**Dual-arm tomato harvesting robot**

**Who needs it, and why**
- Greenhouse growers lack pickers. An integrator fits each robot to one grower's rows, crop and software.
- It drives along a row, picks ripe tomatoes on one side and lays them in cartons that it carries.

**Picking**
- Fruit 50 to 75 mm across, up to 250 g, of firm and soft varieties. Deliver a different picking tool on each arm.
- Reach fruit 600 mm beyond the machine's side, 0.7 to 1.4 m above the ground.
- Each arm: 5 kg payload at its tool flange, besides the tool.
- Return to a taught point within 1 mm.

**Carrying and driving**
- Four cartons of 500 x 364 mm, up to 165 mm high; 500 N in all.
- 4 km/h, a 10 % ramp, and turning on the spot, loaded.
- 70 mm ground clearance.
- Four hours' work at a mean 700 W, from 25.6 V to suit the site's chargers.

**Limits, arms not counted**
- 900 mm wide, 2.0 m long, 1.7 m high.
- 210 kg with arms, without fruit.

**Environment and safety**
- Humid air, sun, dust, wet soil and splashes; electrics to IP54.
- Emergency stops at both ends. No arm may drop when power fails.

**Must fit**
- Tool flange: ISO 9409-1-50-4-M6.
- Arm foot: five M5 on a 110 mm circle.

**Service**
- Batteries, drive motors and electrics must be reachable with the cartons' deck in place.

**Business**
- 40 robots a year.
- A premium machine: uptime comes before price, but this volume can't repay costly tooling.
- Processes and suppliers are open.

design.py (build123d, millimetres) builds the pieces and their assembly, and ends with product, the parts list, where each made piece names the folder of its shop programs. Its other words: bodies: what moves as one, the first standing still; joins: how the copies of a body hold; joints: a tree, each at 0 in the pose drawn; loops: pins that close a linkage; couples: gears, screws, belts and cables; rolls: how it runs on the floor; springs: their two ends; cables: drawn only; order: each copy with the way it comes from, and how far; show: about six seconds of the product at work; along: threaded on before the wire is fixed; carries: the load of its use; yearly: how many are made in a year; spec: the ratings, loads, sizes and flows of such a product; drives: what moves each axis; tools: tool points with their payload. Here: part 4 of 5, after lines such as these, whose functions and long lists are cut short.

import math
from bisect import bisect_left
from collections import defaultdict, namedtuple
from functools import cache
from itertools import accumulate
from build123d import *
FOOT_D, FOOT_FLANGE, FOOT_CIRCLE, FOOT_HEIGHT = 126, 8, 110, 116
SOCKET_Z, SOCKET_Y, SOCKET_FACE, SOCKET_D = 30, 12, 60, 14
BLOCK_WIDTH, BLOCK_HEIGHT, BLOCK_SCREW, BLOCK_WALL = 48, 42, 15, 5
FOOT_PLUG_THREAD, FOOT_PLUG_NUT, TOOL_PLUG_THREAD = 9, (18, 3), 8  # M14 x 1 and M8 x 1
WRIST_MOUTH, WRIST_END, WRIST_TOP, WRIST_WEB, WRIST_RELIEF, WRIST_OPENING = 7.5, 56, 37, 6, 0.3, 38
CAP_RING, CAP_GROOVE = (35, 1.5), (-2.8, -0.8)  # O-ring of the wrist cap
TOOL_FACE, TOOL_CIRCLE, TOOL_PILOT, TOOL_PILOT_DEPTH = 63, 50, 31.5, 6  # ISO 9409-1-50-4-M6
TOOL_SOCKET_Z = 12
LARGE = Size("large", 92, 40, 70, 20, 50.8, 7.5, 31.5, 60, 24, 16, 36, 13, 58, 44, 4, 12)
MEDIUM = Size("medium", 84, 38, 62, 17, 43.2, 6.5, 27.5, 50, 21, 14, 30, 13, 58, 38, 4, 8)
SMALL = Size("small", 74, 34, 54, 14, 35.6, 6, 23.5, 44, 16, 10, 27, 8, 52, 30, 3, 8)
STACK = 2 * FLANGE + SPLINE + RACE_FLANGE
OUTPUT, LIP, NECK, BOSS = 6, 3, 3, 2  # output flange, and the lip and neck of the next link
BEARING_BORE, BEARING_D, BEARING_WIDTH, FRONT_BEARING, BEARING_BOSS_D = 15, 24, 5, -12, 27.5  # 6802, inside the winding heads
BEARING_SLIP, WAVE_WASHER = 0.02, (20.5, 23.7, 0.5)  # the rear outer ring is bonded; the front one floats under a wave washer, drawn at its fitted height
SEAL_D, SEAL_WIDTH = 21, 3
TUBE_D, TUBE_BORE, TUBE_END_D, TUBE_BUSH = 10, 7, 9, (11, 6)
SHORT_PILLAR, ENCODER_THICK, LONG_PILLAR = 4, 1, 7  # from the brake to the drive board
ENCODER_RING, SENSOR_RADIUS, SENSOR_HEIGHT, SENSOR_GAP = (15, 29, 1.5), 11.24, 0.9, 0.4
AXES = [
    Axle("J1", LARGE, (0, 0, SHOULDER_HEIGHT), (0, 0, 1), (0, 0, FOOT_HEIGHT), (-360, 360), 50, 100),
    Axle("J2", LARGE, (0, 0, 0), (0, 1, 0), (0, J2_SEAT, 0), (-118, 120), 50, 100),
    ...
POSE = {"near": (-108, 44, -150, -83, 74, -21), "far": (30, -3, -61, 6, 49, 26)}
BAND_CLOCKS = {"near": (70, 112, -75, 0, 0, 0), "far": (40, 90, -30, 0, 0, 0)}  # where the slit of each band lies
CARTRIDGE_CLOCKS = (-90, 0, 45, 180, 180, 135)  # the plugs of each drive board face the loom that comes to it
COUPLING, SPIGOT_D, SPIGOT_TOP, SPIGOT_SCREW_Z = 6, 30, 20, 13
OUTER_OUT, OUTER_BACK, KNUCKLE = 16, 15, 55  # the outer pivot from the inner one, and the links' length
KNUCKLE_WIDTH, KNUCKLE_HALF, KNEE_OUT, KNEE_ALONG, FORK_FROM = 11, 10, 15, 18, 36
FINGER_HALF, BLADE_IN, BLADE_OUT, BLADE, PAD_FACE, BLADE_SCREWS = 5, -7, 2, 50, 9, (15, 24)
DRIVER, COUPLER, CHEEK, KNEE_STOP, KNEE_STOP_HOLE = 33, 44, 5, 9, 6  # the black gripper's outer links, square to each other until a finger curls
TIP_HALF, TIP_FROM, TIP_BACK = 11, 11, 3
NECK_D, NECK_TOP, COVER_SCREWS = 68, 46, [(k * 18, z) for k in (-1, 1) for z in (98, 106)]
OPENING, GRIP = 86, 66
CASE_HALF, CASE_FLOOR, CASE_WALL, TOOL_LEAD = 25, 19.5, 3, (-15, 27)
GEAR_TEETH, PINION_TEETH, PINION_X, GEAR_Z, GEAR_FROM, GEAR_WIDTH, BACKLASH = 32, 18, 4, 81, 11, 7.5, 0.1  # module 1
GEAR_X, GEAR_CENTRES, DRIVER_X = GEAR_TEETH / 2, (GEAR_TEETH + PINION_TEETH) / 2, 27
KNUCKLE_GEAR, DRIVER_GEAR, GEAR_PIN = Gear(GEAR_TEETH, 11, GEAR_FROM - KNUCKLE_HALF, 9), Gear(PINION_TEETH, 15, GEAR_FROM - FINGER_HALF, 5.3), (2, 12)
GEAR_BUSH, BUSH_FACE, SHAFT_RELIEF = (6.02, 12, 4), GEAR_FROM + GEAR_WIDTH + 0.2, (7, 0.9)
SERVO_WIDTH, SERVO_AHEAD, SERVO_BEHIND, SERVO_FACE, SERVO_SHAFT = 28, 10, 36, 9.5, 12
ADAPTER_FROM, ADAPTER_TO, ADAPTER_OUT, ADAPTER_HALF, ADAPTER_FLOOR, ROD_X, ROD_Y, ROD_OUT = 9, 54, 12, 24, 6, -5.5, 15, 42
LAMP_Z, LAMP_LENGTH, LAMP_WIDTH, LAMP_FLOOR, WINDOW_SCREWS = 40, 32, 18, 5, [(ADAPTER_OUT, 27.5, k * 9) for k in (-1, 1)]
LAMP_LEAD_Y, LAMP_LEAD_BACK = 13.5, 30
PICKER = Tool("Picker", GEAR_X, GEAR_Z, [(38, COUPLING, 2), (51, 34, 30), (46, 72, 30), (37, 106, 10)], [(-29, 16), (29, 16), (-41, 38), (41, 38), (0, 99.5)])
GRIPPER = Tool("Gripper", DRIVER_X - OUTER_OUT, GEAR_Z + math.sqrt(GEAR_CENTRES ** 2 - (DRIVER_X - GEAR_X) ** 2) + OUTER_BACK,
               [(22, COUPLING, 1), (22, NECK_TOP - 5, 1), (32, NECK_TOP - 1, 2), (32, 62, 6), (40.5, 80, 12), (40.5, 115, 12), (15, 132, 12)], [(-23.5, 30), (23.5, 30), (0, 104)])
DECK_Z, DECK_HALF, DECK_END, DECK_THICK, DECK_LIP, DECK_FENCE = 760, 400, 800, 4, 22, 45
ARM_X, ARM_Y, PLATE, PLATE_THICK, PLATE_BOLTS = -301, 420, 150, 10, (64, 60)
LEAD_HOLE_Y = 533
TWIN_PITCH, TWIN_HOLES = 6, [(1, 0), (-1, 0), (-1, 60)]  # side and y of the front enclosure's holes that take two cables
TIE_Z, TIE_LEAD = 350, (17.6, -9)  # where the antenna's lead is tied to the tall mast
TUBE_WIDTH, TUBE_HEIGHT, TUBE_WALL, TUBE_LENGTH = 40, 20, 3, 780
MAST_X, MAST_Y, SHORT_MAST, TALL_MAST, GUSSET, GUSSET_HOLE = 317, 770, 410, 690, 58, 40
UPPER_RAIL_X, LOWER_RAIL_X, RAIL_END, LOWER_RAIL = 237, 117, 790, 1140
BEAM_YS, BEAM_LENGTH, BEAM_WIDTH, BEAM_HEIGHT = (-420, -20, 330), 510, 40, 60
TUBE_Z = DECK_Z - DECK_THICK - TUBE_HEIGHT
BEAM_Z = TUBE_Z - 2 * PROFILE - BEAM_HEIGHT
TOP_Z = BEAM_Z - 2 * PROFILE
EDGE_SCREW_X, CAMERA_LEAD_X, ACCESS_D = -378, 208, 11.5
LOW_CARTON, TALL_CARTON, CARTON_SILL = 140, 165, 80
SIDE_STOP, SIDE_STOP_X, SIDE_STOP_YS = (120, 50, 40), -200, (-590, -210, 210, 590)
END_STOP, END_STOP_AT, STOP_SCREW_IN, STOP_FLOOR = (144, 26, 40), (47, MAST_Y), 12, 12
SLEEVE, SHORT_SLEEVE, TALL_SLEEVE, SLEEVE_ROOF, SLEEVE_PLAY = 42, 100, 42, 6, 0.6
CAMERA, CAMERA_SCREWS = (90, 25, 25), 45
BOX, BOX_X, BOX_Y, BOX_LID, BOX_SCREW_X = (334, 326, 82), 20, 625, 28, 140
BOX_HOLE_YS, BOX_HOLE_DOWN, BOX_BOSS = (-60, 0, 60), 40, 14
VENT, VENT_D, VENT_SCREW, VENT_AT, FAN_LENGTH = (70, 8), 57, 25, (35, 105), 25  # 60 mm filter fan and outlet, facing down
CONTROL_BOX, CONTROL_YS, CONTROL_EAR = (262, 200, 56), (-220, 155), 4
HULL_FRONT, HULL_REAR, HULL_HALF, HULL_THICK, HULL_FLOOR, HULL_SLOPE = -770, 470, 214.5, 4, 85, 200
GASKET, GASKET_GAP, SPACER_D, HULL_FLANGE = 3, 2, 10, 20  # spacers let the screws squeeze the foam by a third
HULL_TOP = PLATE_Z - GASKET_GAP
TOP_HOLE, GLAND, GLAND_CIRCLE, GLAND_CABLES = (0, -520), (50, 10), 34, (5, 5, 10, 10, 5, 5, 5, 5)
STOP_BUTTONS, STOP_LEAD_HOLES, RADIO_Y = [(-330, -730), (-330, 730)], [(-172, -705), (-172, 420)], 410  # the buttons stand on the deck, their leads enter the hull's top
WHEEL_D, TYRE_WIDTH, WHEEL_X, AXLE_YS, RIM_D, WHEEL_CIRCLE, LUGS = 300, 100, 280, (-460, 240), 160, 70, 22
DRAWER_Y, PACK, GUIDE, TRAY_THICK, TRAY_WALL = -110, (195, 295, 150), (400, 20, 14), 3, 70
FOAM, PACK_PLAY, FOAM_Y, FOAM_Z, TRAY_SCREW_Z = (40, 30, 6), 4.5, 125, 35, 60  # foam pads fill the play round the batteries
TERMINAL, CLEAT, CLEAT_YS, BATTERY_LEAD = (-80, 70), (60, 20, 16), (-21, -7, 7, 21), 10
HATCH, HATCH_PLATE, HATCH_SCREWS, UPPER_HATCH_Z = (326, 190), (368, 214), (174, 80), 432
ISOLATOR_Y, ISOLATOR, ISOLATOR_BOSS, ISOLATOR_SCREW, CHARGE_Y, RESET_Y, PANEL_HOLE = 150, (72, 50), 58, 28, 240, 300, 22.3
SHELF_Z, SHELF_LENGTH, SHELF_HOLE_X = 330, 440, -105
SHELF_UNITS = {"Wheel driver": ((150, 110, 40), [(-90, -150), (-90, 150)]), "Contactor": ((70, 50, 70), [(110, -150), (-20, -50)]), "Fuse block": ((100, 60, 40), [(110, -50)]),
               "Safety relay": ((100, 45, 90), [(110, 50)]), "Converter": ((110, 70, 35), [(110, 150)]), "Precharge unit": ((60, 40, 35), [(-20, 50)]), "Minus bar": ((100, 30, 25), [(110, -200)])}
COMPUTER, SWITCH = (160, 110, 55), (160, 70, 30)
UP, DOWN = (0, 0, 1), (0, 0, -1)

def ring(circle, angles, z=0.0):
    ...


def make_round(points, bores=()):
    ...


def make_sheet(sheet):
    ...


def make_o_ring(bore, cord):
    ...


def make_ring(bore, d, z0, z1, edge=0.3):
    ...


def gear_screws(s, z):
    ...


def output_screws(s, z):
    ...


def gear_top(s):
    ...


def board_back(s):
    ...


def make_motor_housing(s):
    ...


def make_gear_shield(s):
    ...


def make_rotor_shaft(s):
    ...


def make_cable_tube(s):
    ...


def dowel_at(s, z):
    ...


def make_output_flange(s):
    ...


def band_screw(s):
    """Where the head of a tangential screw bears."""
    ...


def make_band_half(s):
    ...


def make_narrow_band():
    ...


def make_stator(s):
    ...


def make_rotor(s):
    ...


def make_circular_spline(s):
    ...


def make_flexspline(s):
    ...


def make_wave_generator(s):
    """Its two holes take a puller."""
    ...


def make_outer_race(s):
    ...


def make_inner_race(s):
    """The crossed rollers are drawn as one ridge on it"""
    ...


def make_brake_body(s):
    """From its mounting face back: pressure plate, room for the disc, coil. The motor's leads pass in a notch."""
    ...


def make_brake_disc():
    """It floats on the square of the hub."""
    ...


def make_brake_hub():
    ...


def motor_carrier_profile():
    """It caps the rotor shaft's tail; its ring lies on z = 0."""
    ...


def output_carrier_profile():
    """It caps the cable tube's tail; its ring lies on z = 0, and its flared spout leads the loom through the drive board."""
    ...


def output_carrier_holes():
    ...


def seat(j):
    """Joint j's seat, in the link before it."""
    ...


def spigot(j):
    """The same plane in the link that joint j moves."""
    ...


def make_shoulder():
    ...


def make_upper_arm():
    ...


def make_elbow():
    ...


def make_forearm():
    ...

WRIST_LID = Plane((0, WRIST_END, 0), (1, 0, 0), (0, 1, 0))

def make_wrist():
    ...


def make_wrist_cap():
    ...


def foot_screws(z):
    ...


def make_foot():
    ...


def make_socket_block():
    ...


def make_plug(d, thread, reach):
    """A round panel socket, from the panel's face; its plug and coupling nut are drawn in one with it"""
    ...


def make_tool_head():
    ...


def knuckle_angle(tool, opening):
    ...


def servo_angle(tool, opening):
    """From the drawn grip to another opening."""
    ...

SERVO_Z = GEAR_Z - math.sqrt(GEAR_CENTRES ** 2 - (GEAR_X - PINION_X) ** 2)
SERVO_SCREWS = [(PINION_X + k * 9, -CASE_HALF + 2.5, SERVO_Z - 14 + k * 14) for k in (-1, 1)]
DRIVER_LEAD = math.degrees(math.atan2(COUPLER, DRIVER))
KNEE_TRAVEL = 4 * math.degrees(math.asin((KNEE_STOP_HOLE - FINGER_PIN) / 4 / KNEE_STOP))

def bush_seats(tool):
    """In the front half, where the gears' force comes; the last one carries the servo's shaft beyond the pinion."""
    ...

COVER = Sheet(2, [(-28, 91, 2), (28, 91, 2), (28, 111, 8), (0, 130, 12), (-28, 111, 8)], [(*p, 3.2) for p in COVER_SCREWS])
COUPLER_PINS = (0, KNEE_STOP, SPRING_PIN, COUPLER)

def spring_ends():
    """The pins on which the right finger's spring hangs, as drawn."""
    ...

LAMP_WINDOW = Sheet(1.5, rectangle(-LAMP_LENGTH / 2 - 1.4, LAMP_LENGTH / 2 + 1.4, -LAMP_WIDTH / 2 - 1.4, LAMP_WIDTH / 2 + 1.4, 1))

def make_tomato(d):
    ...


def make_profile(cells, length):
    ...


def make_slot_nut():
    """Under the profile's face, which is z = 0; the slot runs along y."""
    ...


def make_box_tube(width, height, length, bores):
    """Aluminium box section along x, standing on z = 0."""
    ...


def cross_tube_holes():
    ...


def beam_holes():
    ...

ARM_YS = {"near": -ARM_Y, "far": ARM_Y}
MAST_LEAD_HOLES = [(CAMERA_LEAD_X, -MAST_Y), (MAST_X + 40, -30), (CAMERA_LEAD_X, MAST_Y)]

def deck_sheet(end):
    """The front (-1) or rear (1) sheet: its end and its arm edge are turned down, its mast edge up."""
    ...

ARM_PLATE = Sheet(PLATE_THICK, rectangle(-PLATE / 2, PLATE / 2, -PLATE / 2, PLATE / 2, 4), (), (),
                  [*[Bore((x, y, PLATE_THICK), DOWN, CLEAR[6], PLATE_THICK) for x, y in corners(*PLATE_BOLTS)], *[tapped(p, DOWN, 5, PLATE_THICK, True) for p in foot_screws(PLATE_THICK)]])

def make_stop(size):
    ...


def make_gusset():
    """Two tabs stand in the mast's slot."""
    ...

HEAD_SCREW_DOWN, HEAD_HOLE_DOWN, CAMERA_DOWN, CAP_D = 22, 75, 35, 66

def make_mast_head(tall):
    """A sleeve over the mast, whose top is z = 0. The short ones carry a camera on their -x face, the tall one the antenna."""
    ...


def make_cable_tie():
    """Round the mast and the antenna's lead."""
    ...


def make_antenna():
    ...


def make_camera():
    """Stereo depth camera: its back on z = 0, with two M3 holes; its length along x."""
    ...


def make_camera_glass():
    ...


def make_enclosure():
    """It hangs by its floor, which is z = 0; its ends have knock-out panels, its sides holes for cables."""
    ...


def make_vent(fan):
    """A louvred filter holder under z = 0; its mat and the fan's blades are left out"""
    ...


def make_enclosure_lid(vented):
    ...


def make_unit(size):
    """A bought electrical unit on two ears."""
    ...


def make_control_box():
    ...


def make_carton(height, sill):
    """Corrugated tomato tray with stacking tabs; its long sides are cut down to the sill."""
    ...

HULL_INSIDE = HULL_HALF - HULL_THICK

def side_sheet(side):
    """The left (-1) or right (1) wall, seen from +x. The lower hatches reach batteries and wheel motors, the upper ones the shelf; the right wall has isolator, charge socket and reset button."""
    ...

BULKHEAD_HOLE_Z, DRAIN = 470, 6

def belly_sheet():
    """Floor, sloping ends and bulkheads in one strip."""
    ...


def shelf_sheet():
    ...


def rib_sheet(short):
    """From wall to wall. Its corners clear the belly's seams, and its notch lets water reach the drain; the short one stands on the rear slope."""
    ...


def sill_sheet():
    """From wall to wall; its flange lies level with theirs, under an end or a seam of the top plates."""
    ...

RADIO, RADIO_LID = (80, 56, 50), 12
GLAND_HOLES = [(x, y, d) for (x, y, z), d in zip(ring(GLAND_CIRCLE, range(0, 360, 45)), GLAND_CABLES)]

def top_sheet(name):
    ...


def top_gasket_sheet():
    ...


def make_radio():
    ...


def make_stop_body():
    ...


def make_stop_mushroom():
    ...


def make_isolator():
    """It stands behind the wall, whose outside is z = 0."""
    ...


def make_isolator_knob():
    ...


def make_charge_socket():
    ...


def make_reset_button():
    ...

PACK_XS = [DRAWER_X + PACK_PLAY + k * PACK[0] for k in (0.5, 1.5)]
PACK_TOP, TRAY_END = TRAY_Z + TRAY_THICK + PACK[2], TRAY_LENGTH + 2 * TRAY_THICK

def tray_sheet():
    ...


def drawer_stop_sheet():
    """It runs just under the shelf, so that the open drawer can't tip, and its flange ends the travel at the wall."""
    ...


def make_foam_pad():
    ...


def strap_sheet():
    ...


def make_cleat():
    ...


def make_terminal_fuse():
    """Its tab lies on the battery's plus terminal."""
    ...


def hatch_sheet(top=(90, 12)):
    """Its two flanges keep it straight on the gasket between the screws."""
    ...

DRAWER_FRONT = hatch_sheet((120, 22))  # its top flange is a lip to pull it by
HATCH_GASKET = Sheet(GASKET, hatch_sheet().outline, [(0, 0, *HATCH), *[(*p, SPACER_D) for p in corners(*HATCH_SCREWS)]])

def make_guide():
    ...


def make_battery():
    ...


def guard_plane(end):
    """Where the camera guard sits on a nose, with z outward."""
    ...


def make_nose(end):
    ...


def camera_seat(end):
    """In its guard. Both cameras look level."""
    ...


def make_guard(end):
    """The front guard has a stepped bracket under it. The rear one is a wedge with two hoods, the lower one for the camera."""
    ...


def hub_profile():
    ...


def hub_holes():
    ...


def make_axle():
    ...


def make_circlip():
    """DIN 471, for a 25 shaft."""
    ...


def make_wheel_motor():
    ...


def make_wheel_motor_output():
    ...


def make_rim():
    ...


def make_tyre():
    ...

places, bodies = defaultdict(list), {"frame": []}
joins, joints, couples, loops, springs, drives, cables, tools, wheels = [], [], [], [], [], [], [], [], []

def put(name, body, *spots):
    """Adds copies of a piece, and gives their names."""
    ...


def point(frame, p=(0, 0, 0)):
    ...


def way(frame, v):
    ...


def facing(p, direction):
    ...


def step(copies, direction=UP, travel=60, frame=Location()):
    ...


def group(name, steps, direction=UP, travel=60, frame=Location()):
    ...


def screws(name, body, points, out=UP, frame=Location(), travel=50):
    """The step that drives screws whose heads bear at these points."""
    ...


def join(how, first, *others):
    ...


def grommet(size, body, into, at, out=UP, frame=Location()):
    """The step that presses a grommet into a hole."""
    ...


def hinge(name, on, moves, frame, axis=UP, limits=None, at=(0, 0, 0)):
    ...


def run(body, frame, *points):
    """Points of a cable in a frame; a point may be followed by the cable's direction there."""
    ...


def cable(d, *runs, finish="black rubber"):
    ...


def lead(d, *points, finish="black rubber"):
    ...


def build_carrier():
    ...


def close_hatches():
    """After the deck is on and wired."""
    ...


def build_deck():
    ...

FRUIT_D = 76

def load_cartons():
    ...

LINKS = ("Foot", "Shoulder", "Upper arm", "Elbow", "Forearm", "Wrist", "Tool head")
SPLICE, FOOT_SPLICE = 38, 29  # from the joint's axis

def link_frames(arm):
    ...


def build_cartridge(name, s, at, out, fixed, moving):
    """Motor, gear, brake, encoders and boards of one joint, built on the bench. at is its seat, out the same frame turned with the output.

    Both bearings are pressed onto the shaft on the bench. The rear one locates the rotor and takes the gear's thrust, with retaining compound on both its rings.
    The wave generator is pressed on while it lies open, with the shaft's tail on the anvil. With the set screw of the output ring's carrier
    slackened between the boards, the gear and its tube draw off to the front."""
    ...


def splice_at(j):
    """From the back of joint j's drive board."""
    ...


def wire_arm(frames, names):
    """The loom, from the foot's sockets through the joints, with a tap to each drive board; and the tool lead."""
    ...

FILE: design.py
def build_arm(arm):
    frames, names = link_frames(arm), ["frame", *[f"{arm} {link.lower()}" for link in LINKS[1:]]]
    links = [put(link, body, frame) for link, body, frame in zip(LINKS, names, frames)]
    socket_block = put("Socket block", "frame", frames[0])
    plugs = put("Foot plug", "frame", *[frames[0] * facing((SOCKET_FACE, k * SOCKET_Y, SOCKET_Z), (1, 0, 0)) for k in (-1, 1)])
    nuts = put("Foot plug nut", "frame", *[frames[0] * facing((SOCKET_FACE - BLOCK_WALL, k * SOCKET_Y, SOCKET_Z), (-1, 0, 0)) for k in (-1, 1)])
    sockets = [{"put": socket_block}, step(plugs, (1, 0, 0), 15), step(nuts, (-1, 0, 0), 25)]
    steps = [step(links[0]), screws("Foot screw", "frame", foot_screws(FOOT_FLANGE), UP, frames[0]),
             *group(f"{arm} sockets", sockets, (1, 0, 0), 20),
             screws("Block screw", "frame", [(SOCKET_FACE - 3, 0, SOCKET_Z + k * BLOCK_SCREW) for k in (-1, 1)], (1, 0, 0), frames[0], 20)]
    for j, (axle, angle) in enumerate(zip(AXES, POSE[arm])):
        s, name, fixed, moving = axle.size, f"{arm} {axle.name}", names[j], names[j + 1]
        at, out, face, size = frames[j] * seat(j).location, frames[j + 1] * spigot(j).location, gear_top(axle.size) + OUTPUT, axle.size.name.capitalize()
        hinge(name, fixed, moving, at, UP, [v - angle for v in axle.range])
        clocked = at * Rot(0, 0, CARTRIDGE_CLOCKS[j])
        cartridge, motor = build_cartridge(name, s, clocked, out, fixed, moving)
        splice = put("Loom splice", fixed, clocked * Pos(0, 0, board_back(s)) * splice_at(j))
        steps.append({"put": splice, "path": [[round(far * c, 3) for c in way(clocked, v)] for v, far in (((0, -1, 0), FOOT_SPLICE), (UP, 100))]})
        drives.append({"joint": name, "by": motor, "rated": axle.rated, "peak": axle.peak, "speed": 180, "brake": True})
        flange, dowel = put(size + " output flange", moving, out), put("Clocking pin", moving, out * Pos(dowel_at(s, face - 4)))
        join("press", flange, dowel)
        steps += [*cartridge, screws("Gear screw", fixed, gear_screws(s, STACK), UP, at, 40), *group(name + " flange", [{"put": flange}, step(dowel, UP, 20, at)], UP, 20, at)]
        if axle.name == "J5":
            lid = frames[j + 1] * WRIST_LID.location
            band, cap, o_ring = put("Narrow band", fixed, at), put("Wrist cap", moving, lid), put("Cap ring", moving, lid * Pos(0, 0, sum(CAP_GROOVE) / 2))
            join("glue", band, links[j])
            join("press", o_ring, cap, links[j + 1])  # the O-ring is squeezed between them
            steps += [step(band, UP, 40, at), step(links[j + 1], UP, 40, at), screws("Wrist screw", moving, output_screws(s, face + WRIST_WEB), UP, out),
                      grommet("Long", moving, links[j + 1], (0, 0, face + WRIST_WEB), UP, out), *group(f"{arm} cap", [{"put": cap}, step(o_ring, DOWN, 10, at)], UP, 20, at)]
        else:
            halves = [at * Rot(0, 0, BAND_CLOCKS[arm][j] + turned) for turned in (0, 180)]
            band = put(size + " band half", moving, *halves)
            join("clamp", band, flange, links[j + 1])
            clamp = [*[step([b], (0, 1, 0), 55, h) for b, h in zip(band, halves)], *[screws("Band screw", moving, [band_screw(s)], (0, 1, 0), h, 30) for h in halves]]
            steps += [screws(f"Output screw M{s.screw}", moving, output_screws(s, face + BOSS), UP, out, 30), grommet("Small", moving, flange, (0, 0, face + BOSS), UP, out)]
            if j:
                steps += [step(links[j + 1], UP, 15, at), *clamp]
            else:  # from the shoulder on, the arm is built on the bench
                foot, foot_clamp, steps = steps, clamp, [{"put": links[1]}]
    wire_arm(frames, names)
    plug = put("Tool plug", names[6], frames[6] * facing((0, SMALL.d / 2, TOOL_SOCKET_Z), (0, 1, 0)))
    tools.append({"on": links[6][0], "at": point(frames[6]), "payload_kg": 5})  # whose mass here comes on top
    return [*foot, *group(f"{arm} arm", [*steps, step(plug, (0, 1, 0), 20, frames[6])]), *foot_clamp,
            *build_gripper(arm, PICKER if arm == "near" else GRIPPER, frames[6] * Rot(180, 0, 0), names[6])]


ACROSS = (0, 1, 0)
GEAR_PLANE = Plane((0, 0, 0), (1, 0, 0), ACROSS).location


def meshed(phase, teeth, other_teeth, dx, dz):
    """Where a gear has a tooth, if the one that it meshes with has a tooth at phase."""
    line = math.degrees(math.atan2(-dz, dx))
    return line + (180 - (phase - line) * teeth) / other_teeth


def gear_phase(gear, lean):
    """Where a gear has a tooth, if its link leans so far toward +x."""
    return lean - 90 + 90 / gear.teeth


def gear_on_shaft(name, body, at, x, z, phase):
    centre = at * Pos(x, 0, z) * GEAR_PLANE
    shaft, gear = put("Knuckle shaft", body, centre * Pos(0, 0, -21.7)), put(name, body, centre * Pos(0, 0, GEAR_FROM) * Rot(0, 0, phase))
    join("press", shaft, gear)
    return shaft, gear


def drive_link(link, name, gear, body, at, x, z, lean):
    """Shaft, pin and gear of a driven link: their steps, and the gear."""
    shaft, wheel = gear_on_shaft(name, body, at, x, z, gear_phase(gear, lean))
    pin = put("Gear pin", body, at * Pos(x, 0, z) * GEAR_PLANE * Pos(ring(2 * gear.pin, [lean - 90], GEAR_FROM - gear.hub - GEAR_PIN[1] / 2)[0]))
    join("press", link, shaft)
    join("glue", link + wheel, pin)  # retaining compound
    return [step(shaft + pin, ACROSS, 50, at), step(wheel, ACROSS, 40, at)], wheel


def finger_frames(tool, at, k):
    """The plane of the right (1) or left (-1) linkage, and in it the inner knuckle, the outer pivot and the finger."""
    half, angle = at * Rot(0, 0, 90 - 90 * k) * Rot(90, 0, 0), knuckle_angle(tool, GRIP)
    inner, outer = (half * Pos(x, y, 0) * Rot(0, 0, -angle) for x, y in ((tool.x, tool.pivot), (tool.x + OUTER_OUT, tool.pivot - OUTER_BACK)))
    return half, inner, outer, inner * Pos(0, KNUCKLE, 0) * Rot(0, 0, angle)


def build_picker_finger(name, body, at, k):
    """A parallelogram, driven at its inner knuckle; gives the steps inside the case, those outside, and its gear."""
    inner_body, outer_body, finger_body = (f"{name} {n}" for n in ("inner knuckle", "outer knuckle", "finger"))
    half, inner_at, outer_at, finger_at = finger_frames(PICKER, at, k)
    inner, outer, finger = put("Inner knuckle", inner_body, inner_at), put("Outer knuckle", outer_body, outer_at), put("Finger", finger_body, finger_at)
    pivot = put("Knuckle pivot", outer_body, outer_at * Pos(0, 0, -20))
    pins = [put("Finger pin", b, place * Pos(0, KNUCKLE, -KNUCKLE_HALF)) for b, place in ((inner_body, inner_at), (outer_body, outer_at))]
    geared, gear = drive_link(inner, "Knuckle gear", KNUCKLE_GEAR, inner_body, at, k * GEAR_X, GEAR_Z, k * knuckle_angle(PICKER, GRIP))
    join("press", inner, pins[0])
    join("press", outer, pivot, pins[1])
    hinge(inner_body, body, inner_body, at, ACROSS, at=(k * GEAR_X, 0, GEAR_Z))
    hinge(outer_body, body, outer_body, outer_at)
    hinge(finger_body, inner_body, finger_body, finger_at)
    loops.append({"between": [finger_body, outer_body], "at": point(outer_at, (0, KNUCKLE, 0)), "axis": way(at, ACROSS)})
    linkage = [{"put": finger}, *[step(link, (0, -1, 0), 30, place) for link, place in ((inner, inner_at), (outer, outer_at))], step(pins[0] + pins[1] + pivot, ACROSS, 50, at), *geared]
    adapter = put("Finger adapter", finger_body, finger_at)
    rods = [finger_at * facing((ROD_X, ADAPTER_TO + ROD_OUT, j * ROD_Y), (0, -1, 0)) for j in (-1, 1)]
    rod, sleeves = put("Finger rod", finger_body, *rods), put("Rod sleeve", finger_body, *rods)
    lamp_at = finger_at * Plane((LAMP_FLOOR, LAMP_Z, 0), UP, (1, 0, 0)).location
    lamp, window = put("Lamp board", finger_body, lamp_at), put("Lamp window", finger_body, lamp_at * Pos(0, 0, ADAPTER_OUT - LAMP_FLOOR - LAMP_WINDOW.thick))
    join("glue", adapter, rod, lamp, window)
    joins.extend([a, b, "press"] for a, b in zip(rod, sleeves))
    dress = [step(adapter, (1, 0, 0), 20, finger_at), screws("Adapter screw", finger_body, [(BLADE_OUT + ADAPTER_FLOOR, y, 0) for y in BLADE_SCREWS], (1, 0, 0), finger_at, 25),
             *[step(c, v, 50, finger_at) for c, v in ((rod, ACROSS), (sleeves, ACROSS), (lamp, (1, 0, 0)), (window, (1, 0, 0)))],
             screws("Cover screw", finger_body, WINDOW_SCREWS, (1, 0, 0), finger_at, 25)]
    hole = (GEAR_Z - LAMP_LEAD_BACK, LAMP_LEAD_Y, 1, 0, 0)
    cable(2, run(body, half, (SERVO_WIDTH / 2 + k * PINION_X, GEAR_Z - LAMP_LEAD_BACK, 5, 1, 0, 0), (42, *hole), (50, *hole), (58, GEAR_Z - 10, LAMP_LEAD_Y)),
          run(finger_body, finger_at, *[(LAMP_FLOOR + 2.6, y, LAMP_LEAD_Y, 0, 1, 0) for y in (4, LAMP_Z - 6)]))
    return group(name + " linkage", linkage, ACROSS, 50, at), dress, (inner_body, gear)


def idler_phase(k):
    lean = k * (knuckle_angle(GRIPPER, GRIP) + DRIVER_LEAD)
    return meshed(gear_phase(DRIVER_GEAR, lean), PINION_TEETH, GEAR_TEETH, k * (DRIVER_X - GEAR_X), GRIPPER.pivot - OUTER_BACK - GEAR_Z)


def build_gripper_finger(name, body, at, k, grip):
    """A five-bar, driven at its outer pivot. The spring folds the knee onto its stop, which keeps the pads parallel;
    a fruit that stops the inner knuckle opens the knee, and the finger curls round it."""
    idler_body, driver_body, knee_body, inner_body, finger_body = (f"{name} {n}" for n in ("idler", "driver", "knee", "inner knuckle", "finger"))
    half, inner_at, outer_at, finger_at = finger_frames(GRIPPER, at, k)
    driver_at, driver_z = outer_at * Rot(0, 0, -DRIVER_LEAD), GRIPPER.pivot - OUTER_BACK
    knee_at, (anchor, hook) = driver_at * Pos(0, DRIVER, 0) * Rot(0, 0, 90), spring_ends()
    inner, driver, finger = put("Inner knuckle", inner_body, inner_at), put("Driver", driver_body, driver_at), put("Finger", finger_body, finger_at)
    cheeks = put("Coupler cheek", knee_body, *[knee_at * Pos(0, 0, z) for z in (-FINGER_HALF - 0.1 - CHEEK, FINGER_HALF + 0.1)])
    pins = put("Finger pin", knee_body, *[knee_at * Pos(0, y, -KNUCKLE_HALF) for y in COUPLER_PINS])
    inner_pins = put("Finger pin", inner_body, inner_at * Pos(0, KNUCKLE, -KNUCKLE_HALF)) + put("Knuckle shaft", inner_body, inner_at * Pos(0, 0, -22.5))
    post = put("Finger pin", body, half * Pos(anchor) * Pos(0, 0, -KNUCKLE_HALF))
    spring = put("Finger spring", knee_body, half * Plane(anchor, Vector(UP).cross(hook - anchor), hook - anchor).location)
    idler_shaft, idler = gear_on_shaft("Knuckle gear", idler_body, at, k * GEAR_X, GEAR_Z, idler_phase(k))
    geared, gear = drive_link(driver, "Driver gear", DRIVER_GEAR, driver_body, at, k * DRIVER_X, driver_z, k * (knuckle_angle(GRIPPER, GRIP) + DRIVER_LEAD))
    tip, pad = put("Finger tip", finger_body, finger_at), put("Finger pad", finger_body, finger_at * Plane((BLADE_IN, BLADE - 31, 0), ACROSS, (-1, 0, 0)).location)
    for how, a, b in (("press", cheeks, pins), ("press", inner, inner_pins), ("glue", post, ["Gripper back-1"]), ("glue", tip, pad)):
        join(how, a, b)
    hinge(idler_body, body, idler_body, at, ACROSS, at=(k * GEAR_X, 0, GEAR_Z))
    hinge(driver_body, body, driver_body, at, ACROSS, at=(k * DRIVER_X, 0, driver_z))
    hinge(knee_body, driver_body, knee_body, knee_at, DOWN, (0, KNEE_TRAVEL))
    joints[-1]["after"] = {grip: round(servo_angle(GRIPPER, OPENING), 2)}
    hinge(inner_body, body, inner_body, inner_at)
    hinge(finger_body, inner_body, finger_body, finger_at)
    loops.append({"between": [finger_body, knee_body], "at": point(knee_at, (0, COUPLER, 0)), "axis": way(at, ACROSS)})
    couples.append({"follows": driver_body, "drive": idler_body, "ratio": -GEAR_TEETH / PINION_TEETH, "between": gear + idler})
    springs.append({"copy": spring[0], "from": [body, point(half, anchor)], "to": [knee_body, point(half, hook)]})
    linkage = [{"put": cheeks[:1]}, *[step(c, UP, 30, half) for c in (pins, driver + finger + spring, cheeks[1:])], step(inner, (0, -1, 0), 30, inner_at), step(inner_pins, ACROSS, 50, at), *geared]
    inside = [step(post, ACROSS, 30, at), *group(idler_body, [{"put": idler_shaft}, step(idler, ACROSS, 30, at)], ACROSS, 50, at), *group(name + " linkage", linkage, ACROSS, 50, at)]
    dress = [step(tip, (1, 0, 0), 20, finger_at), screws("Servo screw", finger_body, [(BLADE_OUT + TIP_BACK, y, 0) for y in BLADE_SCREWS], (1, 0, 0), finger_at, 20),
             step(pad, (-1, 0, 0), 10, finger_at)]
    return inside, dress, (idler_body, idler)


def build_gripper(arm, tool, flange, body):
    """The servo's pinion turns the right finger's gear, and that the left one's."""
    at, angle, name = flange * Rot(0, 0, 180), knuckle_angle(tool, GRIP), f"{arm} grip"
    coupling, dowel = put("Tool coupling", body, flange), put("Tool dowel", body, flange * Pos(TOOL_CIRCLE / 2, 0, -6.5))
    join("press", coupling, dowel)
    steps = [*group(f"{arm} coupling", [{"put": coupling}, step(dowel, DOWN, 20, at)], UP, 20, at), screws("Coupling screw", body, ring(TOOL_CIRCLE, range(45, 360, 90), COUPLING), UP, at, 30)]
    servo_at, phase = at * Pos(PINION_X, 0, SERVO_Z), gear_phase(KNUCKLE_GEAR, angle) if tool is PICKER else idler_phase(1)
    output_at = servo_at * GEAR_PLANE * Rot(0, 0, meshed(phase, GEAR_TEETH, PINION_TEETH, GEAR_X - PINION_X, GEAR_Z - SERVO_Z))
    servo, output, pinion = put("Gripper servo", body, servo_at), put("Gripper servo output", name, output_at), put("Pinion", name, output_at * Pos(0, 0, GEAR_FROM))
    join("glue", output, pinion)  # retaining compound; the key takes the torque
    hinge(name, body, name, servo_at, ACROSS, sorted(servo_angle(tool, v) for v in (OPENING, 0.6)))
    drives.append({"joint": name, "by": servo + output, "rated": 2, "peak": 3.5, "speed": 90})
    inside = [{"put": put(tool.name + " back", body, at)}, step(servo + output, ACROSS, 40, at), screws("Servo screw", body, SERVO_SCREWS, (0, -1, 0), at, 20), step(pinion, ACROSS, 40, at)]
    (before, driving), dress = (name, pinion), []
    for k, side, ratio in ((1, "right", -PINION_TEETH / GEAR_TEETH), (-1, "left", -1)):
        within, without, (joint, gear) = build_picker_finger(f"{arm} {side}", body, at, k) if tool is PICKER else build_gripper_finger(f"{arm} {side}", body, at, k, name)
        couples.append({"follows": joint, "drive": before, "ratio": ratio, "between": gear + driving})
        inside, dress, before, driving = inside + within, dress + without, joint, gear
    front, bushes = put(tool.name + " front", body, at), screws("Gear bush", body, [(x, y + GEAR_BUSH[2], z) for x, y, z in bush_seats(tool)], (0, -1, 0), at, 30)
    join("press", front, bushes["put"])
    steps += [*group(f"{arm} {tool.name.lower()}", inside, UP, 30, at), *group(f"{arm} case front", [{"put": front}, bushes], ACROSS, 40, at),
              *[screws("Case screw", body, [(0, k * CASE_FLOOR, SPIGOT_SCREW_Z)], (0, k, 0), at, 35) for k in (-1, 1)],
              screws("Post screw", body, [(x, CASE_FLOOR, z) for x, z in tool.posts], ACROSS, at, 50), *dress]
    if tool is GRIPPER:
        for k in (-1, 1):
            face = at * Plane((0, k * CASE_HALF, 0), (-k, 0, 0), (0, k, 0)).location
            steps += [step(put("Gripper cover", body, face), UP, 20, face), screws("Cover screw", body, [(*p, COVER.thick) for p in COVER_SCREWS], UP, face, 20)]
        # the fingers hold the fruit, which is listed with the tool head's body
        steps.append(step(put("Picked tomato", body, at * Pos(0, 0, tool.pivot + KNUCKLE * math.cos(math.radians(angle)) + BLADE - 6)), UP, 50, at))
    x, z = TOOL_LEAD
    cable(4, run(body, at, (0, SMALL.d / 2 + 14, -TOOL_SOCKET_Z, 0, 1, 0), (x / 2, 68, 8), (x, 46, z, 0, -1, 0), (x, 14, z, 0, -1, 0), (PINION_X - SERVO_WIDTH / 2, 2, SERVO_Z - 24)))
    return steps


order = [*build_carrier(), *build_deck(), *close_hatches(), *build_arm("near"), *build_arm("far"), *load_cartons()]

# Supply rails
#   25.6 V, 130 A, 210 A peak: two batteries, each with 125 A on its terminal (25 mm2) -> isolator -> main fuse 200 A (50 mm2) -> two contactors in series -> branch fuses
#     -> two wheel drivers (80 A, 16 mm2 a pole) and two arm control boxes (25 A, 2 x 4 mm2) -> minus bar -> batteries.
#     The minus cores of control boxes, converter and charge socket end on the fuse block's minus rail, which 16 mm2 join to the minus bar.
#   25.6 V, 30 A: charge socket (2 x 4 mm2) -> branch fuse, ahead of the contactors.
#   12 V, 10 A: branch fuse, ahead of the contactors -> converter -> safety relay, computer with its filter fan, and network switch, which feeds the radio through its Ethernet cable.
#   5 V USB: computer and hub -> the four depth cameras and the antenna. The USB-C plugs pass the holes of 16 before the split grommets go in.
#   24 V, 21 A, and RS-485: arm control box -> two leads -> foot -> loom of two loose 2.5 mm2 wires (red, black) and a twisted pair (blue), with a tap to each drive board (XT30, fused 15 A).
#   24 V, fused on the board of J6, and RS-485: coiled tool lead -> tool socket -> gripper servo -> lamp boards.
# Each joint's three motor leads end on its drive board, and its two brake leads on the encoder board, which is plugged under it. That board reads both encoder rings,
# watches the motor's heat and keeps the count of turns while the supply is off and the brake shut.
# A loom is threaded through its joint's tube with bare crimps; the in-line coupler at each tap is left out
# Each wheel's gear motor, with its brake and Hall sensors, has one cable to the wheel driver at its end of the hull; the drivers hang on the computer's CAN bus.
# Both stop buttons lie in the two channels of the safety relay. It opens the stop inputs of wheel drivers and arm control boxes at once, which brake their motors, shut
# their brakes and tell the computer; 0.5 s later it drops both contactors. Only the reset button closes them again, and only if both mirror contacts have closed:
# first one, then the precharge unit across the other, then that one.
# Up to 30 A both poles are one cable. The plugs at the units and the ties on the rails are left out
def unit_point(name, k, dx, dy, z=1):
    """A point on a unit of the shelf, in halves of its length and width."""
    size, spots = SHELF_UNITS[name]
    return (spots[k][0] + dx * size[0] / 2, DRAWER_Y + spots[k][1] + dy * size[1] / 2, SHELF_Z + 3 + z * size[2])


def over(d, a, b, rise=45, finish="black rubber"):
    """A cable between the tops of two units."""
    lead(d, (*a, *UP), ((a[0] + b[0]) / 2, (a[1] + b[1]) / 2, max(a[2], b[2]) + rise, b[0] - a[0], b[1] - a[1], 0), (*b, *DOWN), finish=finish)


def riser(k):
    """Cable k's place in the grommet of the top plate."""
    x, y, d = GLAND_HOLES[k]
    return [(TOP_HOLE[0] + x, TOP_HOLE[1] + y, TOP_Z + z, *UP) for z in (-GLAND[1] - 4, 3)]


def box_hole(end, side, y):
    """In through an enclosure's side."""
    return [(BOX_X + side * (BOX[0] / 2 + d), end * BOX_Y + y, TUBE_Z - BOX_HOLE_DOWN, -side, 0, 0) for d in (4, -10)]


def box_exit(end, side, y, unit_y):
    """From a unit out through its enclosure's side."""
    return [(*p[:3], side, 0, 0) for p in (box_unit(end, side, unit_y), *box_hole(end, side, y)[::-1])]


def box_unit(end, side, y):
    return (BOX_X + side * COMPUTER[0] / 2, end * BOX_Y + y, TUBE_Z - 30, -side, 0, 0)


def terminal(y, z):
    """On the isolator's back."""
    return (HULL_INSIDE - ISOLATOR[1], ISOLATOR_Y + y, UPPER_HATCH_Z + z)


def battery_lead(pack, pole):
    """From a terminal through the cleats to the drawer's back, and in a loop that rolls inside the hull as the drawer comes out; then up through the shelf."""
    x, y, z, back = PACK_XS[pack] + TERMINAL[0], pole * CLEAT_YS[2 + pack], PACK_TOP + PACK_PLAY + TRAY_THICK + CLEAT[2] / 2, PACK_XS[1] + 25
    start = (x + 10, TERMINAL[1] - 35, z, 1, 0, 0) if pole > 0 else (x + 7, 7 - TERMINAL[1], z - 2, 1, 1, 0)
    hole = (SHELF_HOLE_X + 7 - 14 * pack, 7 * pole)
    points = [start, *[(at + k * CLEAT[1] / 2, y, z, 1, 0, 0) for at in PACK_XS[pack:] for k in (-1, 1)], (back, y, z, 1, 0, 0), (back + 33, y + 24 * pole, z + 23), (back, y + 48 * pole, z + 46, -1, 0, 0),
              (hole[0] + 60, y + 44 * pole, z + 26), (hole[0] + 14, hole[1] + 16 * pole, z + 24), (*hole, SHELF_Z - 2, *UP), (*hole, SHELF_Z + 10, *UP)]
    return [(a, DRAWER_Y + b, *rest) for a, b, *rest in points]


for k in (0, 1):
    lead(BATTERY_LEAD, *battery_lead(k, 1), (-75 - 14 * k, -30, SHELF_Z + 105 + 14 * k), (40, ISOLATOR_Y - 30, UPPER_HATCH_Z + 14 * k), (*terminal(-18, 28 * k - 14), 1, 0, 0), finish="red rubber")
    lead(BATTERY_LEAD, *battery_lead(k, -1), (-80 - 14 * k, -200, SHELF_Z + 110), (10, -290 - 14 * k, SHELF_Z + 100 + 14 * k), (*unit_point("Minus bar", 0, 0.3 * k - 0.8, 0), *DOWN))
lead(13, (*terminal(18, 0), -1, 0, 0), (105, ISOLATOR_Y + 5, SHELF_Z + 140), (130, DRAWER_Y + 50, SHELF_Z + 160), (*unit_point("Fuse block", 0, 0.7, 0.6), *DOWN), finish="red rubber")
lead(10, (HULL_HALF - 30, CHARGE_Y, UPPER_HATCH_Z, -1, 0, 0), (135, CHARGE_Y - 40, SHELF_Z + 160), (115, DRAWER_Y + 45, SHELF_Z + 180), (*unit_point("Fuse block", 0, 0.3, 0.6), *DOWN), finish="red rubber")
over(13, unit_point("Fuse block", 0, 0.7, -0.3), unit_point("Contactor", 0, 0.7, -0.3), 40, "red rubber")
over(13, unit_point("Contactor", 0, -0.6, -0.3), unit_point("Contactor", 1, -0.6, -0.4), 60, "red rubber")
over(13, unit_point("Contactor", 1, 0, 0.4), unit_point("Fuse block", 0, -0.7, 0.6), 40, "red rubber")
over(8, unit_point("Minus bar", 0, 0.65, 0), unit_point("Fuse block", 0, 0.35, 0), 105)
over(5, unit_point("Fuse block", 0, 0.9, 0.15), unit_point("Converter", 0, 0.9, 0), 110, "red rubber")
over(4, unit_point("Converter", 0, 0, -0.4), unit_point("Safety relay", 0, 0, 0.4), 30)
over(4, unit_point("Safety relay", 0, -0.1, -0.4), unit_point("Contactor", 0, 0, 0.6), 70)
over(4, unit_point("Safety relay", 0, -0.9, -0.6), unit_point("Contactor", 1, 0.7, 0.7), 25)
over(4, unit_point("Safety relay", 0, -0.9, 0), unit_point("Precharge unit", 0, 0.5, 0), 25)
over(5, unit_point("Precharge unit", 0, -0.6, -0.4), unit_point("Contactor", 1, -0.6, 0.6), 25, "red rubber")
lead(4, (HULL_HALF - 30, RESET_Y, UPPER_HATCH_Z, -1, 0, 0), (85, RESET_Y - 70, SHELF_Z + 130), (80, 40, SHELF_Z + 140), (*unit_point("Safety relay", 0, -0.3, 0.4), *DOWN))
for k, (axle_y, end) in enumerate(zip(AXLE_YS, (-1, 1))):
    over(8, unit_point("Fuse block", 0, -0.8, 0.7 * k - 0.7), unit_point("Wheel driver", k, 0.8, 0), 45 + 55 * k, "red rubber")
    over(8, unit_point("Minus bar", 0, 0.3 * k - 0.1, 0), unit_point("Wheel driver", k, 0.5, 0.4 * end), 45 + 95 * k)
    over(4, unit_point("Safety relay", 0, -0.75, 0.7 * end), unit_point("Wheel driver", k, 0.2, -0.6 * end), 60)
    for side in (-1, 1):
        lead(12, (side * 60, axle_y, WHEEL_D / 2 + 40, *UP), (side * 40 - 40, axle_y + end * 10, SHELF_Z - 30), (*unit_point("Wheel driver", k, side * 0.4, end, 0.5), 0, -end, 0))
    x, y = STOP_LEAD_HOLES[k]
    under = [(-295, -728, TOP_Z + 84), (-215, -718, TOP_Z + 44)] if end < 0 else [(-265, 715, TOP_Z + 84), (-185, 600, TOP_Z + 56), (-165, 480, TOP_Z + 44)]
    lead(5, (*STOP_BUTTONS[k], DECK_Z - 45, *DOWN), *under, (x, y, TOP_Z + 3, *DOWN), (x, y, TOP_Z - 45, *DOWN), (x + 60, y - end * 80, TOP_Z - 85), (40, DRAWER_Y + 50 + end * 90, SHELF_Z + 160), (*unit_point("Safety relay", 0, -0.55, end * 0.4), *DOWN))
over(4, unit_point("Wheel driver", 0, -0.8, 0.5), unit_point("Wheel driver", 1, -0.8, -0.5))
lead(5, (*unit_point("Safety relay", 0, -0.3, -0.4), *UP), (85, -170, SHELF_Z + 195), (60, -460, SHELF_Z + 170), *riser(7), (45, -500, TOP_Z + 32), (60, -380, TOP_Z + 25), (60, CONTROL_YS[0] - 40, BEAM_Z, *UP))
lead(5, (60, CONTROL_YS[0] + 40, BEAM_Z, *DOWN), (60, BEAM_YS[1], TOP_Z + 20), (60, CONTROL_YS[1] - 40, BEAM_Z, *UP))
lead(3, (BOX_X + VENT_AT[0] + 10, -BOX_Y - VENT_AT[1], TUBE_Z - BOX[2] - BOX_LID + FAN_LENGTH, *UP), (BOX_X + VENT_AT[0] + 20, -BOX_Y - COMPUTER[1] / 2, TUBE_Z - 40, 0, 1, 0))
for k, (arm, end) in enumerate((("near", -1), ("far", 1))):
    y, box_y, left = ARM_YS[arm], CONTROL_YS[k], -CONTROL_BOX[0] / 2
    feed = [(-5 - 25 * k, -470, TOP_Z + 38), (-10 - 30 * k, -380, TOP_Z + 25)] + [(-40, -20, TOP_Z + 15)] * k
    lead(10, (*unit_point("Fuse block", 0, 0.1 - 0.4 * k, -0.5), *UP), (90 - 30 * k, -250, SHELF_Z + 160), (30 - 35 * k, -430, SHELF_Z + 160), *riser(2 + k), *feed,
         (-10 - 30 * k, box_y - 75, TOP_Z + 18, 0, 1, 0), (-10 - 30 * k, box_y - 35, BEAM_Z, *UP), finish="red rubber")
    for j, d in ((1, 9), (-1, 6)):
        plug, z, sag = ARM_X + SOCKET_FACE + 30, DECK_Z + PLATE_THICK + SOCKET_Z, 195 + 22 * j
        lead(d, (plug, y - end * j * SOCKET_Y, z, 1, 0, 0), (plug + 26 + 8 * j, y + end * 40, z + 4), (ARM_X + 55 + 8 * j, y + end * (96 + 7 * j), z - 4),
             (ARM_X + 6 * j, end * (LEAD_HOLE_Y + 3 * j), DECK_Z - 2, -0.3, 0, -1), (ARM_X - 52 - 6 * j, end * (LEAD_HOLE_Y + 85), DECK_Z - 100 - 15 * j),
             (ARM_X + 5, end * (LEAD_HOLE_Y + 125), DECK_Z - sag), (-235, y + end * 120, TOP_Z + 30 - 12 * j), (-190, box_y + end * 90 + 12 * j, BEAM_Z - 15),
             (left, box_y + end * 40 + 14 * j, BEAM_Z + 28, 1, 0, 0))
    lead(5, (-left, box_y, BEAM_Z + 28, 1, 0, 0), (195, box_y + end * 70, BEAM_Z - 20), (205, y + end * 30, BEAM_Z - 25), (212, end * (BOX_Y - 85), BEAM_Z + 50), *box_hole(end, 1, -end * 60),
         box_unit(end, 1, -end * 20), finish="blue rubber")
    hole, top = MAST_LEAD_HOLES[2 * k], DECK_Z + SHORT_MAST - CAMERA_DOWN - CAMERA[0] / 2
    slack = [(212, -MAST_Y - 28, TUBE_Z - 42), (245, -MAST_Y - 45, TUBE_Z - 85), (215, -MAST_Y - 60, TOP_Z + 15), (160, -MAST_Y - 70, TOP_Z + 3), (148, -MAST_Y - 15, TOP_Z + 8),
             (200, -BOX_Y - 110, TOP_Z + 70)] if end < 0 else [(CAMERA_LEAD_X, BOX_Y + 110, TUBE_Z - 40)]
    lead(5, (MAST_X - 33, end * MAST_Y, top, *DOWN), (MAST_X - 36, end * (MAST_Y + 4), DECK_Z + 170), (MAST_X - 58, end * (MAST_Y + 6), DECK_Z + 62), (*hole, DECK_Z + 3, *DOWN),
         (*hole, TUBE_Z - 4, *DOWN), *slack, *box_hole(end, 1, end * 60), box_unit(end, 1, end * 20))
    nose = (Pos(0, HULL_FRONT, 0) if end < 0 else Pos(0, HULL_REAR, 0) * Rot(0, 0, 180)) * guard_plane(end).location * camera_seat(end)
    wall = HULL_FRONT if end < 0 else HULL_REAR
    cable(5, run("frame", nose, (0, 0, 0, *DOWN), (0, 0, -30, *DOWN)),
          run("frame", Location(), *[(0, wall + end * d, BULKHEAD_HOLE_Z, 0, -end, 0) for d in (4, -12)], *[(-40, 200, BULKHEAD_HOLE_Z + 20), (-40, -440, HULL_TOP - 45)] * k, *riser(6 - 2 * k),
              (-60, -600 + 25 * k, TOP_Z + 35), (-100, -600 + 25 * k, BEAM_Z + 5), (-165, -600 + 25 * k, BEAM_Z + 5), (-185, -BOX_Y + 10, BEAM_Z + 45),
              *box_hole(-1, -1, end * TWIN_PITCH / 2), box_unit(-1, -1, 15 * k)))
lead(5, (MAST_X + CAP_D / 2, 0, DECK_Z + TALL_MAST + SLEEVE_ROOF + 2, 1, 0, 0), (MAST_X + 75, -5, DECK_Z + TALL_MAST - 70), (MAST_X + 85, -10, DECK_Z + TALL_MAST - 190),
     (MAST_X + TIE_LEAD[0], TIE_LEAD[1], DECK_Z + TIE_Z, *DOWN), (MAST_X + 60, -22, DECK_Z + 220), (*MAST_LEAD_HOLES[1], DECK_Z + 20, *DOWN), (*MAST_LEAD_HOLES[1], DECK_Z - 30, *DOWN),
     (310, -330, BEAM_Z + 40), (270, -560, BEAM_Z + 20), (214, -BOX_Y + 5, BEAM_Z + 52), *box_hole(-1, 1, -TWIN_PITCH / 2), box_unit(-1, 1, -3))

lead(5, *box_exit(-1, 1, TWIN_PITCH / 2, 6), *[(208, y, TUBE_Z - 14) for y in (-580, -300, 300, 570)], *box_hole(1, 1, 0), box_unit(1, 1, 0))
lead(5, (*unit_point("Converter", 0, -0.35, 0), *UP), (35, -120, SHELF_Z + 205), (35, -440, SHELF_Z + 180), *riser(0), (25, -480, TOP_Z + 32), *[(30, y, TOP_Z + 20) for y in (-380, 0, 280)],
     (-40, 365, TOP_Z + 45), (-150, 385, TOP_Z + 85), (-185, BOX_Y - 90, BEAM_Z + 55), *box_hole(1, -1, 0), box_unit(1, -1, 0))
lead(5, (*unit_point("Converter", 0, -0.7, 0), *UP), (20, -120, SHELF_Z + 200), (20, -430, SHELF_Z + 185), *riser(1), (-50, -545, TOP_Z + 45), (-100, -550, BEAM_Z + 5), (-165, -550, BEAM_Z + 5),
     (-185, -BOX_Y + 70, BEAM_Z + 45), *box_hole(-1, -1, 60 - TWIN_PITCH / 2), box_unit(-1, -1, 28))
lead(5, (*unit_point("Wheel driver", 0, 0, -0.5), *UP), (-60, -430, SHELF_Z + 130), *riser(5), (-60, -660, TOP_Z + 35), (-100, -680, BEAM_Z + 5), (-165, -690, BEAM_Z + 5), (-185, -BOX_Y - 62, BEAM_Z + 45),
     *box_hole(-1, -1, -60), box_unit(-1, -1, -40))
lead(5, *box_exit(-1, -1, 60 + TWIN_PITCH / 2, 40), (-200, -480, TUBE_Z - 30), (-200, 0, TUBE_Z - 30), (-200, 480, TUBE_Z - 30), *box_hole(1, -1, -60),
     box_unit(1, -1, -20), finish="blue rubber")
lead(5, (0, RADIO_Y - RADIO[1] / 2, TOP_Z + 20, 0, -1, 0), (0, RADIO_Y - 50, TOP_Z + 45), (-60, RADIO_Y - 10, TOP_Z + 85), (-165, RADIO_Y + 25, TOP_Z + 100), (-195, BOX_Y, TUBE_Z - 65),
     *box_hole(1, -1, 60), box_unit(1, -1, 20), finish="blue rubber")


def copies(name, piece):
    return [place * piece for place in places[name]]


if __name__ == "__main__":
    assembly = Compound(children=[
        *copies("Belly", make_sheet(belly_sheet())),  # Belly
        *copies("Left wall", make_sheet(side_sheet(-1))),  # Left wall
        *copies("Right wall", make_sheet(side_sheet(1))),  # Right wall
        *copies("Shelf", make_sheet(shelf_sheet())),  # Shelf
        *copies("Rib", make_sheet(rib_sheet(False))),  # Rib
        *copies("Short rib", make_sheet(rib_sheet(True))),  # Short rib
        *copies("Sill", make_sheet(sill_sheet())),  # Sill
        *copies("Front top plate", make_sheet(top_sheet("Front top plate"))),  # Front top plate
        *copies("Top plate", make_sheet(top_sheet("Top plate"))),  # Top plate
        *copies("Rear top plate", make_sheet(top_sheet("Rear top plate"))),  # Rear top plate
        *copies("Top gasket", make_sheet(top_gasket_sheet())),  # Top gasket
        *copies("Hatch gasket", make_sheet(HATCH_GASKET)),  # Hatch gasket
        *copies("Gasket spacer", make_ring(5.3, SPACER_D, 0, GASKET_GAP, 0)),  # Gasket spacer
        *copies("Drawer guide", make_guide()),  # Drawer guide
        *copies("Battery tray", make_sheet(tray_sheet())),  # Battery tray
        *copies("Drawer front", make_sheet(DRAWER_FRONT)),  # Drawer front
        *copies("Drawer stop", make_sheet(drawer_stop_sheet())),  # Drawer stop
        *copies("Hatch plate", make_sheet(hatch_sheet())),  # Hatch plate
        *copies("Battery strap", make_sheet(strap_sheet())),  # Battery strap
        *copies("Foam pad", make_foam_pad()),  # Foam pad
        *copies("Isolator", make_isolator()),  # Isolator
        *copies("Isolator knob", make_isolator_knob()),  # Isolator knob
        *copies("Charge socket", make_charge_socket()),  # Charge socket
        *copies("Reset button", make_reset_button()),  # Reset button
        *copies("Terminal fuse", make_terminal_fuse()),  # Terminal fuse
        *copies("Cable cleat", make_cleat()),  # Cable cleat
        *copies("Battery", make_battery()),  # Battery
        *copies("Wheel driver", make_unit(SHELF_UNITS["Wheel driver"][0])),  # Wheel driver
        *copies("Contactor", make_unit(SHELF_UNITS["Contactor"][0])),  # Contactor
        *copies("Fuse block", make_unit(SHELF_UNITS["Fuse block"][0])),  # Fuse block
        *copies("Safety relay", make_unit(SHELF_UNITS["Safety relay"][0])),  # Safety relay
        *copies("Converter", make_unit(SHELF_UNITS["Converter"][0])),  # Converter
        *copies("Precharge unit", make_unit(SHELF_UNITS["Precharge unit"][0])),  # Precharge unit
        *copies("Minus bar", make_unit(SHELF_UNITS["Minus bar"][0])),  # Minus bar
        *copies("Front nose", make_nose(-1)),  # Front nose
        *copies("Rear nose", make_nose(1)),  # Rear nose
        *copies("Front guard", make_guard(-1)),  # Front guard
        *copies("Rear guard", make_guard(1)),  # Rear guard
        *copies("Depth camera", make_camera()),  # Depth camera
        *copies("Camera window", make_camera_glass()),  # Camera window
        *copies("Stop button", make_stop_body()),  # Stop button
        *copies("Stop button mushroom", make_stop_mushroom()),  # Stop button mushroom
        *copies("Ring nut", make_ring(22, 28, 0, 5, 0)),  # Ring nut
        *copies("Radio", make_radio()),  # Radio
        *copies("Wheel hub", make_round(hub_profile(), hub_holes())),  # Wheel hub
        *copies("Axle", make_axle()),  # Axle
        *copies("Wheel bearing outer ring", make_ring(32.1, 47, 0, 12)),  # Wheel bearing outer ring
        *copies("Wheel bearing inner ring", make_ring(25, 32, 0, 12)),  # Wheel bearing inner ring
        *copies("Circlip", make_circlip()),  # Circlip
        *copies("Wheel gear motor", make_wheel_motor()),  # Wheel gear motor
        *copies("Wheel gear motor output", make_wheel_motor_output()),  # Wheel gear motor output
        *copies("Rim", make_rim()),  # Rim
        *copies("Tyre", make_tyre()),  # Tyre
        *copies("Lower rail", make_profile(2, LOWER_RAIL)),  # Lower rail
        *copies("Upper rail", make_profile(2, 2 * RAIL_END)),  # Upper rail
        *copies("Short mast", make_profile(1, SHORT_MAST)),  # Short mast
        *copies("Tall mast", make_profile(1, TALL_MAST)),  # Tall mast
        *copies("Cross beam", make_box_tube(BEAM_WIDTH, BEAM_HEIGHT, BEAM_LENGTH, beam_holes())),  # Cross beam
        *copies("Cross tube", make_box_tube(TUBE_WIDTH, TUBE_HEIGHT, TUBE_LENGTH, cross_tube_holes())),  # Cross tube
        *copies("Slot nut", make_slot_nut()),  # Slot nut
        *copies("Gusset", make_gusset()),  # Gusset
        *copies("Front deck", make_sheet(deck_sheet(-1))),  # Front deck
        *copies("Rear deck", make_sheet(deck_sheet(1))),  # Rear deck
        *copies("Arm plate", make_sheet(ARM_PLATE)),  # Arm plate
        *copies("Side stop", make_stop(SIDE_STOP)),  # Side stop
        *copies("End stop", make_stop(END_STOP)),  # End stop
        *copies("Camera head", make_mast_head(False)),  # Camera head
        *copies("Antenna head", make_mast_head(True)),  # Antenna head
        *copies("Antenna", make_antenna()),  # Antenna
        *copies("Cable tie", make_cable_tie()),  # Cable tie
        *copies("Enclosure", make_enclosure()),  # Enclosure
        *copies("Enclosure lid", make_enclosure_lid(False)),  # Enclosure lid
        *copies("Vented lid", make_enclosure_lid(True)),  # Vented lid
        *copies("Filter fan", make_vent(True)),  # Filter fan
        *copies("Outlet filter", make_vent(False)),  # Outlet filter
        *copies("Computer", make_unit(COMPUTER)),  # Computer
        *copies("Network switch", make_unit(SWITCH)),  # Network switch
        *copies("Arm control box", make_control_box()),  # Arm control box
        *copies("Carton", make_carton(LOW_CARTON, CARTON_SILL)),  # Carton
        *copies("Tall carton", make_carton(TALL_CARTON, 0)),  # Tall carton
        *copies("Tomato", make_tomato(FRUIT_D)),  # Tomato
        *copies("Green tomato", make_tomato(FRUIT_D)),  # Green tomato
        *copies("Picked tomato", make_tomato(GRIP + 0.4)),  # Picked tomato
        *copies("Foot", make_foot()),  # Foot
        *copies("Socket block", make_socket_block()),  # Socket block
        *copies("Foot plug", make_plug(SOCKET_D, FOOT_PLUG_THREAD, 30)),  # Foot plug
        *copies("Foot plug nut", make_ring(SOCKET_D, FOOT_PLUG_NUT[0], 0, FOOT_PLUG_NUT[1], 0)),  # Foot plug nut
        *copies("Tool plug", make_plug(8, TOOL_PLUG_THREAD, 14)),  # Tool plug
        *copies("Shoulder", make_shoulder()),  # Shoulder
        *copies("Upper arm", make_upper_arm()),  # Upper arm
        *copies("Elbow", make_elbow()),  # Elbow
        *copies("Forearm", make_forearm()),  # Forearm
        *copies("Wrist", make_wrist()),  # Wrist
        *copies("Wrist cap", make_wrist_cap()),  # Wrist cap
        *copies("Cap ring", make_o_ring(*CAP_RING)),  # Cap ring
        *copies("Narrow band", make_narrow_band()),  # Narrow band
        *copies("Tool head", make_tool_head()),  # Tool head
        *copies("Large motor housing", make_motor_housing(LARGE)),  # Large motor housing
        *copies("Large gear shield", make_gear_shield(LARGE)),  # Large gear shield
        *copies("Large rotor shaft", make_rotor_shaft(LARGE)),  # Large rotor shaft
        *copies("Large cable tube", make_cable_tube(LARGE)),  # Large cable tube
        *copies("Large output flange", make_output_flange(LARGE)),  # Large output flange
        *copies("Large band half", make_band_half(LARGE)),  # Large band half
        *copies("Large stator", make_stator(LARGE)),  # Large stator
        *copies("Large rotor", make_rotor(LARGE)),  # Large rotor
        *copies("Large circular spline", make_circular_spline(LARGE)),  # Large circular spline
        *copies("Large flexspline", make_flexspline(LARGE)),  # Large flexspline
        *copies("Large wave generator", make_wave_generator(LARGE)),  # Large wave generator
        *copies("Large outer race", make_outer_race(LARGE)),  # Large outer race
        *copies("Large inner race", make_inner_race(LARGE)),  # Large inner race
        *copies("Medium motor housing", make_motor_housing(MEDIUM)),  # Medium motor housing
        *copies("Medium gear shield", make_gear_shield(MEDIUM)),  # Medium gear shield
        *copies("Medium rotor shaft", make_rotor_shaft(MEDIUM)),  # Medium rotor shaft
        *copies("Medium cable tube", make_cable_tube(MEDIUM)),  # Medium cable tube
        *copies("Medium output flange", make_output_flange(MEDIUM)),  # Medium output flange
        *copies("Medium band half", make_band_half(MEDIUM)),  # Medium band half
        *copies("Medium stator", make_stator(MEDIUM)),  # Medium stator
        *copies("Medium rotor", make_rotor(MEDIUM)),  # Medium rotor
        *copies("Medium circular spline", make_circular_spline(MEDIUM)),  # Medium circular spline
        *copies("Medium flexspline", make_flexspline(MEDIUM)),  # Medium flexspline
        *copies("Medium wave generator", make_wave_generator(MEDIUM)),  # Medium wave generator
        *copies("Medium outer race", make_outer_race(MEDIUM)),  # Medium outer race
        *copies("Medium inner race", make_inner_race(MEDIUM)),  # Medium inner race
        *copies("Small motor housing", make_motor_housing(SMALL)),  # Small motor housing
        *copies("Small gear shield", make_gear_shield(SMALL)),  # Small gear shield
        *copies("Small rotor shaft", make_rotor_shaft(SMALL)),  # Small rotor shaft
        *copies("Small cable tube", make_cable_tube(SMALL)),  # Small cable tube
        *copies("Small output flange", make_output_flange(SMALL)),  # Small output flange
        *copies("Small band half", make_band_half(SMALL)),  # Small band half
        *copies("Small stator", make_stator(SMALL)),  # Small stator
        *copies("Small rotor", make_rotor(SMALL)),  # Small rotor
        *copies("Small circular spline", make_circular_spline(SMALL)),  # Small circular spline
        *copies("Small flexspline", make_flexspline(SMALL)),  # Small flexspline
        *copies("Small wave generator", make_wave_generator(SMALL)),  # Small wave generator
        *copies("Small outer race", make_outer_race(SMALL)),  # Small outer race
        *copies("Small inner race", make_inner_race(SMALL)),  # Small inner race
        *copies("Large brake", make_brake_body(LARGE)),  # Large brake
        *copies("Large brake disc", make_brake_disc()),  # Large brake disc
        *copies("Small brake", make_brake_body(SMALL)),  # Small brake
        *copies("Small brake disc", make_brake_disc()),  # Small brake disc
        *copies("Motor bearing outer ring", make_ring(18, 24, 0, 5)),  # Motor bearing outer ring
        *copies("Motor bearing inner ring", make_ring(15, 17.9, 0, 5)),  # Motor bearing inner ring
        *copies("Wave washer", make_ring(*WAVE_WASHER[:2], 0, WAVE_WASHER[2], 0)),  # Wave washer
        *copies("Shaft seal", make_ring(BEARING_BORE, SEAL_D, 0, SEAL_WIDTH)),  # Shaft seal
        *copies("Tube bush", make_ring(TUBE_END_D, TUBE_BUSH[0] + 0.04, 0, TUBE_BUSH[1], 0)),  # Tube bush
        *copies("Brake hub", make_brake_hub()),  # Brake hub
        *copies("Motor ring carrier", make_round(motor_carrier_profile())),  # Motor ring carrier
        *copies("Output ring carrier", make_round(output_carrier_profile(), output_carrier_holes())),  # Output ring carrier
        *copies("Encoder ring", make_ring(*ENCODER_RING[:2], 0, ENCODER_RING[2], 0)),  # Encoder ring
        *copies("Short pillar", make_ring(2.7, 5, 0, SHORT_PILLAR, 0)),  # Short pillar
        *copies("Pillar", make_ring(2.7, 5, 0, LONG_PILLAR, 0)),  # Pillar
